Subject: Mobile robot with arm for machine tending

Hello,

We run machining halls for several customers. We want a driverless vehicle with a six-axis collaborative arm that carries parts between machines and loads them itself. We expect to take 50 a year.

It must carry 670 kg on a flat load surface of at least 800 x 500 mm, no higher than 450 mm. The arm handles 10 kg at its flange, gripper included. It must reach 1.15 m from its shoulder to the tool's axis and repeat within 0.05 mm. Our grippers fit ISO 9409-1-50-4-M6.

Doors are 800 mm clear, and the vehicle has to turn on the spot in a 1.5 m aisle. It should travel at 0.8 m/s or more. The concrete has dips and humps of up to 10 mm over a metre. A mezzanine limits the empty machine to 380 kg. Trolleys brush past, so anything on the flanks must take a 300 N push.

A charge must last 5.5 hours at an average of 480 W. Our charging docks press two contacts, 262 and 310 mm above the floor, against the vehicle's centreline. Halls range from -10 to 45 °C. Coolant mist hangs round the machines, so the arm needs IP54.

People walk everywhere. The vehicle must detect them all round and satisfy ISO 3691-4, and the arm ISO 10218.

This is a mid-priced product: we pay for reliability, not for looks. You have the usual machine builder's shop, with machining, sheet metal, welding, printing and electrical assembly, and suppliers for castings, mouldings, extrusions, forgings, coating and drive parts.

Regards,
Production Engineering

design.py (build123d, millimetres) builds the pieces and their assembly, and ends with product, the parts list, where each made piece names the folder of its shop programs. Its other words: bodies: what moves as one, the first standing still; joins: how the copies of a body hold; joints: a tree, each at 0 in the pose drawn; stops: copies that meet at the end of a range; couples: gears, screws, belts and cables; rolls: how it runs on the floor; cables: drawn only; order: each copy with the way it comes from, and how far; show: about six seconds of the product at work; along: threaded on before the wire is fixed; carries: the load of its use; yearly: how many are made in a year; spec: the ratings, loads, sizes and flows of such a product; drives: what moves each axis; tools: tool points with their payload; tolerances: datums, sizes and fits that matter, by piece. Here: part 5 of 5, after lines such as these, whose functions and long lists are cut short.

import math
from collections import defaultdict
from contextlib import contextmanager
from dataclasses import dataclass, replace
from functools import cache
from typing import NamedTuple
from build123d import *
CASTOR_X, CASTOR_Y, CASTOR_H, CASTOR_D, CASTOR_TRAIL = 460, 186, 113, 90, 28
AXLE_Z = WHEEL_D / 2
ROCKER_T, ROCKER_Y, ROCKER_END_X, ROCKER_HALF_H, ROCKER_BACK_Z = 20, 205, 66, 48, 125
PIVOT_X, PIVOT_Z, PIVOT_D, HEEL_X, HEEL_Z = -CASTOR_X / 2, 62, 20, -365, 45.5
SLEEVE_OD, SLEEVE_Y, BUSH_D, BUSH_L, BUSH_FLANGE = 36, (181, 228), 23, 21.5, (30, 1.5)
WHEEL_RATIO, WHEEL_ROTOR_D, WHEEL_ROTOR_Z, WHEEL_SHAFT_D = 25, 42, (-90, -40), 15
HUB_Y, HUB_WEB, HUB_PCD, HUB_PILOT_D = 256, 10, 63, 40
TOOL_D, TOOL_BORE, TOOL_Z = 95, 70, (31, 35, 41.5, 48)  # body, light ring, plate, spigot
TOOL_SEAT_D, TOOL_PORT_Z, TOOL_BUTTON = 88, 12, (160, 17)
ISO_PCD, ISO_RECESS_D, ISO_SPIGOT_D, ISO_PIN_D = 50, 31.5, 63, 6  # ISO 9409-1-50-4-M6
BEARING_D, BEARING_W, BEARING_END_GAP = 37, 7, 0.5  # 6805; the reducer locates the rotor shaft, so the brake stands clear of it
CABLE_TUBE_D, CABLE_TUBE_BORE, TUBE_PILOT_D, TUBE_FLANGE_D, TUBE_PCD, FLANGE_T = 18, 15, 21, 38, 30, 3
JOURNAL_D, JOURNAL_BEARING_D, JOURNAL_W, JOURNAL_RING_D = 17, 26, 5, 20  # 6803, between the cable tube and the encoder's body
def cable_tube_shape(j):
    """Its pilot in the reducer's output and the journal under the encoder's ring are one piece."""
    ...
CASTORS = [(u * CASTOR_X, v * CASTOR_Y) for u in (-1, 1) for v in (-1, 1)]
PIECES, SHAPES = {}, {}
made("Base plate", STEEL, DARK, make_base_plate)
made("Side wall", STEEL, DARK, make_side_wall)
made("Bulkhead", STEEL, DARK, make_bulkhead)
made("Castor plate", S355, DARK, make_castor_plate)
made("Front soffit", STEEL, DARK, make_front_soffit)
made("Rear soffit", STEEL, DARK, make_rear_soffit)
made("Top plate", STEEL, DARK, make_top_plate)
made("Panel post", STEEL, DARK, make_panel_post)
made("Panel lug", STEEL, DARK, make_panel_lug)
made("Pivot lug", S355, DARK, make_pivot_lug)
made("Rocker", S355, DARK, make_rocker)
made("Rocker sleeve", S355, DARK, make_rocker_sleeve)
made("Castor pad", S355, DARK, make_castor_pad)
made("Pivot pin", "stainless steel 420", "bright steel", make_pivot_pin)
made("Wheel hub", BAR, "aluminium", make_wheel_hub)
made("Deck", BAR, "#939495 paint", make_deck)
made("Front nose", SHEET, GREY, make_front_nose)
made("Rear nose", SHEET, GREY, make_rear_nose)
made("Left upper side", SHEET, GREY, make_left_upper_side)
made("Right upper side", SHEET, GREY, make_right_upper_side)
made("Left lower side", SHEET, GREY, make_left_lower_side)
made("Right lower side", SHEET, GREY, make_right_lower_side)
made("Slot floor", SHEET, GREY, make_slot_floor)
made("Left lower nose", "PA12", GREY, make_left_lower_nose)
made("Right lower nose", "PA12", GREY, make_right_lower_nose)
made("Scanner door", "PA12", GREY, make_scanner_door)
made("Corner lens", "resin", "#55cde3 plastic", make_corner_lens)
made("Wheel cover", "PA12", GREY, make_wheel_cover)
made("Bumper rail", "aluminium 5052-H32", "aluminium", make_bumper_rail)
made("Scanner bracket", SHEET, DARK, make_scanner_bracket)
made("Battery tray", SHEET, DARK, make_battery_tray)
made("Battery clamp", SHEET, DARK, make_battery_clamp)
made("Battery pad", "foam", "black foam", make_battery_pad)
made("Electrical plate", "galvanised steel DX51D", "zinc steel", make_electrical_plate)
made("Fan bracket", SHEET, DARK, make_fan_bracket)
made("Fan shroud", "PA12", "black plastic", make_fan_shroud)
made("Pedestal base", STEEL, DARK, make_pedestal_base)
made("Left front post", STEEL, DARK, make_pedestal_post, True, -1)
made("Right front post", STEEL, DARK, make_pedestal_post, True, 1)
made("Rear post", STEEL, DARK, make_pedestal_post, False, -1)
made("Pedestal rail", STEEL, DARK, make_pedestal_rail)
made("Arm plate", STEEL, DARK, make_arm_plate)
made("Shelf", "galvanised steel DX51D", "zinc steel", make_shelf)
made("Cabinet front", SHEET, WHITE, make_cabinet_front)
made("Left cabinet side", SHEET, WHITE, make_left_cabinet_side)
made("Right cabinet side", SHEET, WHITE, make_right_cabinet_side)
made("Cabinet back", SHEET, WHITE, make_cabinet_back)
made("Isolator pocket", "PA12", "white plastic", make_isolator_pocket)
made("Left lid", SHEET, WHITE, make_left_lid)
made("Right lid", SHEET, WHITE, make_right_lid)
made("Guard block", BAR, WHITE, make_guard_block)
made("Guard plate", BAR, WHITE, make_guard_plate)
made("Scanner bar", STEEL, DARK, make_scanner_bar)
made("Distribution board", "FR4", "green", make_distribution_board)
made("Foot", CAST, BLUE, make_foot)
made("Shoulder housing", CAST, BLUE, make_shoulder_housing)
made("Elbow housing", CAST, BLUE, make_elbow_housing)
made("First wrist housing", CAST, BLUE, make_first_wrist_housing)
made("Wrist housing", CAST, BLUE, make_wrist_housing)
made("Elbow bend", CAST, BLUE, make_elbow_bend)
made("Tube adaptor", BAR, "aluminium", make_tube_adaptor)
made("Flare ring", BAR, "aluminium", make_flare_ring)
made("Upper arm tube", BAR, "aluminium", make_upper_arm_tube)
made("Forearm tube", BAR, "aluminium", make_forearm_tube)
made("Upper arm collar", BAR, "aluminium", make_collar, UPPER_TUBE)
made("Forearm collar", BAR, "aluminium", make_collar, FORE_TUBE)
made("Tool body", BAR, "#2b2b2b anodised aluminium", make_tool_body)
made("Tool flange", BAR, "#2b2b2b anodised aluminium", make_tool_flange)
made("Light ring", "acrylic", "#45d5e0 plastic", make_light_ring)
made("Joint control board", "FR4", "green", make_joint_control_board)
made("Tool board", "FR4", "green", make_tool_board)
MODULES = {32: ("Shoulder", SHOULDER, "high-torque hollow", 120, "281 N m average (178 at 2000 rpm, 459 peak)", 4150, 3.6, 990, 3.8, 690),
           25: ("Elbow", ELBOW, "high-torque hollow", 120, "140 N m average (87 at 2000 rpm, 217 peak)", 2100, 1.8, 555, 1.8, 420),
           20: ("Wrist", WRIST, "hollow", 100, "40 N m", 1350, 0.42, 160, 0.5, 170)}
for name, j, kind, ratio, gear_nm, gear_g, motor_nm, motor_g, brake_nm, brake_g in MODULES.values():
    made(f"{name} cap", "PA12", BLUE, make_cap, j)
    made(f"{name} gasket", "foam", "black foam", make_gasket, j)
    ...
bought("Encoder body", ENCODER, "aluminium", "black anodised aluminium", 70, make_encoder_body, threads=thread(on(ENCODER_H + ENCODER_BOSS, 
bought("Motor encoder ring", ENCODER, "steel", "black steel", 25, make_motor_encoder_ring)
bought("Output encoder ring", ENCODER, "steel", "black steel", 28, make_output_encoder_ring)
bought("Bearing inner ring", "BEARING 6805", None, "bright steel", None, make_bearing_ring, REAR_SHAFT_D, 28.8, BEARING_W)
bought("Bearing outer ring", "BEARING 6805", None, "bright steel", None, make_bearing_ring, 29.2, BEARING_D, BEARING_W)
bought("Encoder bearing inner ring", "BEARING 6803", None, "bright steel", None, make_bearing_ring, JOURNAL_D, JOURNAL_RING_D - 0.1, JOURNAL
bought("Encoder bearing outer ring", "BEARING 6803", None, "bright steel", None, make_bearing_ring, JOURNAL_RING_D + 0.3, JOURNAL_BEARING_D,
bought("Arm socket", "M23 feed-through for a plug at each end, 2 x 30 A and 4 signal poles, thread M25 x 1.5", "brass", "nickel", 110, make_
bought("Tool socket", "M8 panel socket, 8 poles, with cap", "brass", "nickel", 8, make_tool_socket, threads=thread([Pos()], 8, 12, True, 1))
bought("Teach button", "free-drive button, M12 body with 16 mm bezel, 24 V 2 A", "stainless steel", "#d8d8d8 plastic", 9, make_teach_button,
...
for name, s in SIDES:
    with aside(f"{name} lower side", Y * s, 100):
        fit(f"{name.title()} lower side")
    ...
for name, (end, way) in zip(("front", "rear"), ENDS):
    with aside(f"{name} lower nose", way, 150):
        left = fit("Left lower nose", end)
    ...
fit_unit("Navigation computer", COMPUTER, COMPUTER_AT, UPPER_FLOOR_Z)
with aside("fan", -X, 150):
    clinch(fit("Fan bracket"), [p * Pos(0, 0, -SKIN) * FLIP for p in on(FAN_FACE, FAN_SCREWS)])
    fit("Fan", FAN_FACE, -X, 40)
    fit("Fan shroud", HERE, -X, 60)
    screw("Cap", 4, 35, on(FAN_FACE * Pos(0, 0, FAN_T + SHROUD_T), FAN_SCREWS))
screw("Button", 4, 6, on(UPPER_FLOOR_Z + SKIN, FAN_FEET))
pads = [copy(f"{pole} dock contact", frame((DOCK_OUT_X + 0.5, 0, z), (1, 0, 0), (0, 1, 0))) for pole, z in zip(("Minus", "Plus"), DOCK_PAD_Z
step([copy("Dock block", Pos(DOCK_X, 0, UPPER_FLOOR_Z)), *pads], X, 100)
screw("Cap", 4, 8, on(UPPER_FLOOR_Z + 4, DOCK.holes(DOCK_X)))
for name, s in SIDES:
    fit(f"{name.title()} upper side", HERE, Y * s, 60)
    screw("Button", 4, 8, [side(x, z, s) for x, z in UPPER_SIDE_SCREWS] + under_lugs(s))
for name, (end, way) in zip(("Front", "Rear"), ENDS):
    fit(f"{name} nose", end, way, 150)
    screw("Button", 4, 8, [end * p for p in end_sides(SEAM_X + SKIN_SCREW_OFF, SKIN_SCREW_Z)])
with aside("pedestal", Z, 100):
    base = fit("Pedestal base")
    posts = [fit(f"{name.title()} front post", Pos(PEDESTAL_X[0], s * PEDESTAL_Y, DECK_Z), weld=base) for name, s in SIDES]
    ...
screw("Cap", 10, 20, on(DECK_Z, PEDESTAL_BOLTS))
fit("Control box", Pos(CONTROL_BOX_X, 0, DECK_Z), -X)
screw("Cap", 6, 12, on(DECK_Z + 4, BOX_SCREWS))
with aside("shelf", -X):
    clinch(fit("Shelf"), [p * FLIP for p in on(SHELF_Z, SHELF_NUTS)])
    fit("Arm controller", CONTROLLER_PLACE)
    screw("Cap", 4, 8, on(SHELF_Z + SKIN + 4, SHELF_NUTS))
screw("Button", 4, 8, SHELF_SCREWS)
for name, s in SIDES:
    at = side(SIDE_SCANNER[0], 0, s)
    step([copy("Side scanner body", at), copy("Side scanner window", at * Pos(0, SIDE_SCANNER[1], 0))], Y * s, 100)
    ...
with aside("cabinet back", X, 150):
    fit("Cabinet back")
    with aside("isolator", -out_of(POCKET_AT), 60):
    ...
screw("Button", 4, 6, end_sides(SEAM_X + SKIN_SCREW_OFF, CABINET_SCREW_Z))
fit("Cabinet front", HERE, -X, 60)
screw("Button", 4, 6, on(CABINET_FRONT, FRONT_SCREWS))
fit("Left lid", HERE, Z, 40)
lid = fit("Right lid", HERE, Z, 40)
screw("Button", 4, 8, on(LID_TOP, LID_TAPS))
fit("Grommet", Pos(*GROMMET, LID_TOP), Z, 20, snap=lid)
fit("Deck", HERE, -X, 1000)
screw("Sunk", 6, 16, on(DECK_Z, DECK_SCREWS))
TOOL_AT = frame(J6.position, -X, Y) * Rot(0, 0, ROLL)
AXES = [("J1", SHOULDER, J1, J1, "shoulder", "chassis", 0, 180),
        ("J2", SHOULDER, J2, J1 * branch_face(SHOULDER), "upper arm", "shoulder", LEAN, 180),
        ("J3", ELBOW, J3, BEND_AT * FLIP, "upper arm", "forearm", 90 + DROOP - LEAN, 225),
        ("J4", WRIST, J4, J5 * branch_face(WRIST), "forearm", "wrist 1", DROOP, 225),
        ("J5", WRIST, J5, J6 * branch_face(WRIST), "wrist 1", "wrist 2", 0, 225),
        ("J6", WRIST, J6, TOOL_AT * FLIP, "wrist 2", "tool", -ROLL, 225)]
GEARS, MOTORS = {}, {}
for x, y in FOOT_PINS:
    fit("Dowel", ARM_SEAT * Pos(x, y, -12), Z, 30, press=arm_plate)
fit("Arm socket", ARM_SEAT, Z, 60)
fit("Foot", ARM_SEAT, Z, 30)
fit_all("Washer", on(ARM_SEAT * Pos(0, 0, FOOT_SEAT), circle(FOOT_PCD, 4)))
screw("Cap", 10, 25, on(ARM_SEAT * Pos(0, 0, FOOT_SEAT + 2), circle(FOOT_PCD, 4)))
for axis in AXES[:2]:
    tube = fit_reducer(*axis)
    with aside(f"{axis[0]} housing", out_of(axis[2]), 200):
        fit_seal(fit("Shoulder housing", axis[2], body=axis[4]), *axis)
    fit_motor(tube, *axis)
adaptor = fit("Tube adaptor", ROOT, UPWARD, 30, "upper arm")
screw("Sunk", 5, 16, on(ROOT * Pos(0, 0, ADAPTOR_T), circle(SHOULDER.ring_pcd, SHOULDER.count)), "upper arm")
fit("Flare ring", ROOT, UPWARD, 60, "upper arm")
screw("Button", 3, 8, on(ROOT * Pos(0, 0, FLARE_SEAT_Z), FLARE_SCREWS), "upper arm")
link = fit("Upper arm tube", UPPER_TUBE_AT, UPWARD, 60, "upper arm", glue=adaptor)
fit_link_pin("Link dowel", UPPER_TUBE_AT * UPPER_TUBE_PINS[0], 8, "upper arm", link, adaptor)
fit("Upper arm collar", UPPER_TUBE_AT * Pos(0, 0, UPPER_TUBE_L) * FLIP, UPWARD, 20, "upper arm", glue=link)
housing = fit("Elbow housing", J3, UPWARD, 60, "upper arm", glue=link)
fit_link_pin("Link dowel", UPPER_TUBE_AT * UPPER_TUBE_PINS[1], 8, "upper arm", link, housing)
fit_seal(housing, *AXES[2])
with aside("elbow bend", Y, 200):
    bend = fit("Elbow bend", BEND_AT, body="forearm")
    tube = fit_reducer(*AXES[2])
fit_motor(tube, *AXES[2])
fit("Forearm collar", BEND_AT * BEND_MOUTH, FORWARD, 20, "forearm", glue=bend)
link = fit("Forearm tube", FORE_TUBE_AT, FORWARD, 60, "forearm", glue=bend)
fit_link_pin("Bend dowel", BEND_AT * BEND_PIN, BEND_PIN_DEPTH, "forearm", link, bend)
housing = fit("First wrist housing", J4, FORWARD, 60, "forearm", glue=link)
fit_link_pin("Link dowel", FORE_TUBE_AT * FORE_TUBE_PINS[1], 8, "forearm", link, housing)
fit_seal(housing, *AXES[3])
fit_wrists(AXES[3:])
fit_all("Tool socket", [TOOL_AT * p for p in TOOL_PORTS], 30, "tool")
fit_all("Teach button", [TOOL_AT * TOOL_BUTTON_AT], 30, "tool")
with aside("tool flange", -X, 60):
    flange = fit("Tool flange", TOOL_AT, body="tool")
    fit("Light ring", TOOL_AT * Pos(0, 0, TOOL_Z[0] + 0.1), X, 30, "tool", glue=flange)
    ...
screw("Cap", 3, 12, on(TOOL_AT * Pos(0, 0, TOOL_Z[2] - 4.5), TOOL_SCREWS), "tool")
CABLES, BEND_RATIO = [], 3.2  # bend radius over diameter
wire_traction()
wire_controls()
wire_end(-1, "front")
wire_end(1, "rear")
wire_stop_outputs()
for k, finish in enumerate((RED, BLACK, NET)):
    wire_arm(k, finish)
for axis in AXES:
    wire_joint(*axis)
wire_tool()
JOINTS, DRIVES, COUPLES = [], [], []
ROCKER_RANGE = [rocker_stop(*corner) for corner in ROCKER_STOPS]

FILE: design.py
for (name, s), k in zip(SIDES, (1, 2)):  # on a level floor, wheel and castor keep the rocker level; it tilts on ramps and sills
    JOINTS += [{"name": f"{name} rocker", "type": "hinge", "on": "chassis", "moves": f"{name} rocker", "at": [PIVOT_X, s * sum(SLEEVE_Y) / 2, PIVOT_Z], "axis": [0, 1, 0], "range": ROCKER_RANGE, "holds_by": "load"},
               {"name": f"{name} wheel", "type": "hinge", "on": f"{name} rocker", "moves": f"{name} wheel", "at": [0, s * HUB_Y, AXLE_Z], "axis": [0, 1, 0]},
               {"name": f"{name} wheel rotor", "type": "hinge", "on": f"{name} rocker", "moves": f"{name} wheel rotor", "at": [0, s * ROCKER_Y, AXLE_Z], "axis": [0, 1, 0]}]
    # Rated: 2.4 x 25 N m go into the gears, at an efficiency of 0.92.
    DRIVES += [{"joint": f"{name} wheel", "by": [f"Wheel drive case-{k}", f"Wheel drive rotor-{k}"], "rated": 55, "peak": 150, "speed": 573, "brake": True}]
    COUPLES += [{"follows": f"{name} wheel rotor", "drive": f"{name} wheel", "ratio": WHEEL_RATIO, "between": [f"Wheel drive rotor-{k}", f"Wheel drive output-{k}"], "unit": True}]
for corner, (x, y), body in zip(CORNERS, CASTORS, CASTOR_BODIES):
    JOINTS += [{"name": f"{corner} swivel", "type": "hinge", "on": body, "moves": f"{corner} fork", "at": [x, y, CASTOR_H - 17], "axis": [0, 0, 1]},
               {"name": f"{corner} castor", "type": "hinge", "on": f"{corner} fork", "moves": f"{corner} castor", "at": [x + CASTOR_TRAIL, y, CASTOR_D / 2], "axis": [0, 1, 0]}]
LINKS = ["chassis", "shoulder", "upper arm", "forearm", "wrist 1", "wrist 2", "tool"]
# Rated and peak, the lesser of reducer and motor at an efficiency of 0.65: 3.6 x 120, 1.8 x 120 and 0.42 x 100 N m go into the gears.
TORQUES = {32: (281, 459), 25: (140, 217), 20: (27, 78)}
for (axis, j, at, _, holder, _, angle, speed), before, after in zip(AXES, LINKS, LINKS[1:]):
    line = {"at": tuple(at.position), "axis": [round(v, 4) for v in out_of(at)]}
    JOINTS += [{"name": axis, "type": "hinge", "on": before, "moves": after, **line, "range": [-360 - angle, 360 - angle]},
               {"name": f"{axis} rotor", "type": "hinge", "on": holder, "moves": f"{axis} rotor", **line}]
    DRIVES += [{"joint": axis, "by": MOTORS[axis], "rated": TORQUES[j.size][0], "peak": TORQUES[j.size][1], "speed": speed, "brake": True}]
    COUPLES += [{"follows": f"{axis} rotor", "drive": axis, "ratio": MODULES[j.size][3] * (1 if holder == after else -1), "between": GEARS[axis], "unit": True}]

TOLERANCES = {"Tool flange": {"general": "ISO 2768-mK", "datums": [[0, TOOL_SEAT_D / 2 - 4, TOOL_Z[0]], [TOOL_BORE / 2, 0, TOOL_Z[0] - 1]],
                              "features": [{"at": [ISO_RECESS_D / 2, 0, TOOL_Z[3] - 3], "size": "H7", "position": 0.05, "ra": 1.6}, {"at": [0, ISO_PCD / 2, TOOL_Z[3] - 3], "size": "H7", "position": 0.1}]}}
for name, j, *_ in MODULES.values():  # rotor and bearing run true to the reducer's input
    TOLERANCES[f"{name} motor housing"] = {"general": "ISO 2768-mK", "datums": [[j.motor_d / 2 - 2, 0, j.motor_z], [j.seat_d / 2, 0, j.motor_z - 1]],
                                           "features": [{"at": [BEARING_D / 2, 0, j.bearing_z + 3], "size": "H7", "position": 0.04, "ra": 0.8}]}
    TOLERANCES[f"{name} rotor shaft"] = {"general": "ISO 2768-mK", "datums": [[j.input_pcd / 2 + 2, 0, j.input_z], [j.bore / 2 + 2, 0, j.input_z - 1]],
                                         "features": [{"at": [j.journal_d / 2, 0, j.bearing_z + 3], "size": "js6", "position": 0.04, "ra": 0.8}]}
    TOLERANCES[f"{name} cable tube"] = {"general": "ISO 2768-mK", "datums": [[TUBE_FLANGE_D / 2 - 1, 0, FLANGE_T], [TUBE_PILOT_D / 2, 0, FLANGE_T + 3]],
                                        "features": [{"at": [JOURNAL_D / 2, 0, cable_tube_shape(j)[0][6][1] + JOURNAL_W / 2], "size": "js6", "position": 0.04, "ra": 0.8}]}
TOLERANCES["together"] = [["Upper arm tube", "Tube adaptor"], ["Upper arm tube", "Elbow housing"], ["Forearm tube", "Elbow bend"], ["Forearm tube", "First wrist housing"]]

product = {
    "name": "Mobile manipulator: AMR with a six-axis collaborative arm",
    "yearly": 50,
    "pieces": PIECES,
    "bodies": dict(BODIES),
    "joins": JOINS,
    "joints": JOINTS,
    "drives": DRIVES,
    "couples": COUPLES,
    "stops": [{"joint": f"{name} rocker", "at": at, "between": [f"Rocker-{k}", "Base plate-1"]} for (name, _), k in zip(SIDES, (1, 2)) for at in ROCKER_RANGE],
    "rolls": {"along": [-1, 0, 0], "wheels": [["left wheel", "Tyre-1"], ["right wheel", "Tyre-2"], *([f"{corner} castor", f"Castor wheels-{k + 1}"] for k, corner in enumerate(CORNERS))]},
    "tools": [{"on": "Tool flange-1", "at": tuple((TOOL_AT * Pos(0, 0, TOOL_Z[3])).position), "payload_kg": 10}],
    "carries": [{"on": ["Deck-1"], "newtons": 6570}],
    "cables": CABLES,
    "tolerances": TOLERANCES,
    "order": STEPS[0],
    "show": [{"move": {"roll": 500}, "seconds": 1.5},
             {"move": {"J1": 90, "J2": 20, "J3": -25, "J4": -5, "J5": 45}, "seconds": 1.5},
             {"move": {"J6": 360}, "seconds": 1},
             {"move": {"J1": 0, "J2": 28, "J3": 12, "J4": 130, "J5": 0, "J6": 0}, "seconds": 1.5},
             {"move": {"J2": 0, "J3": 0, "J4": 0, "roll": 0}, "seconds": 1.5}],
    "spec": {"size": [1250, None, None], "grams": 330000, "volts": 51.2, "watts": 480, "run_hours": 5.5, "celsius": [-10, 45], "mates": [["Tool flange-1", f"PCD {ISO_PCD}"]]},
}
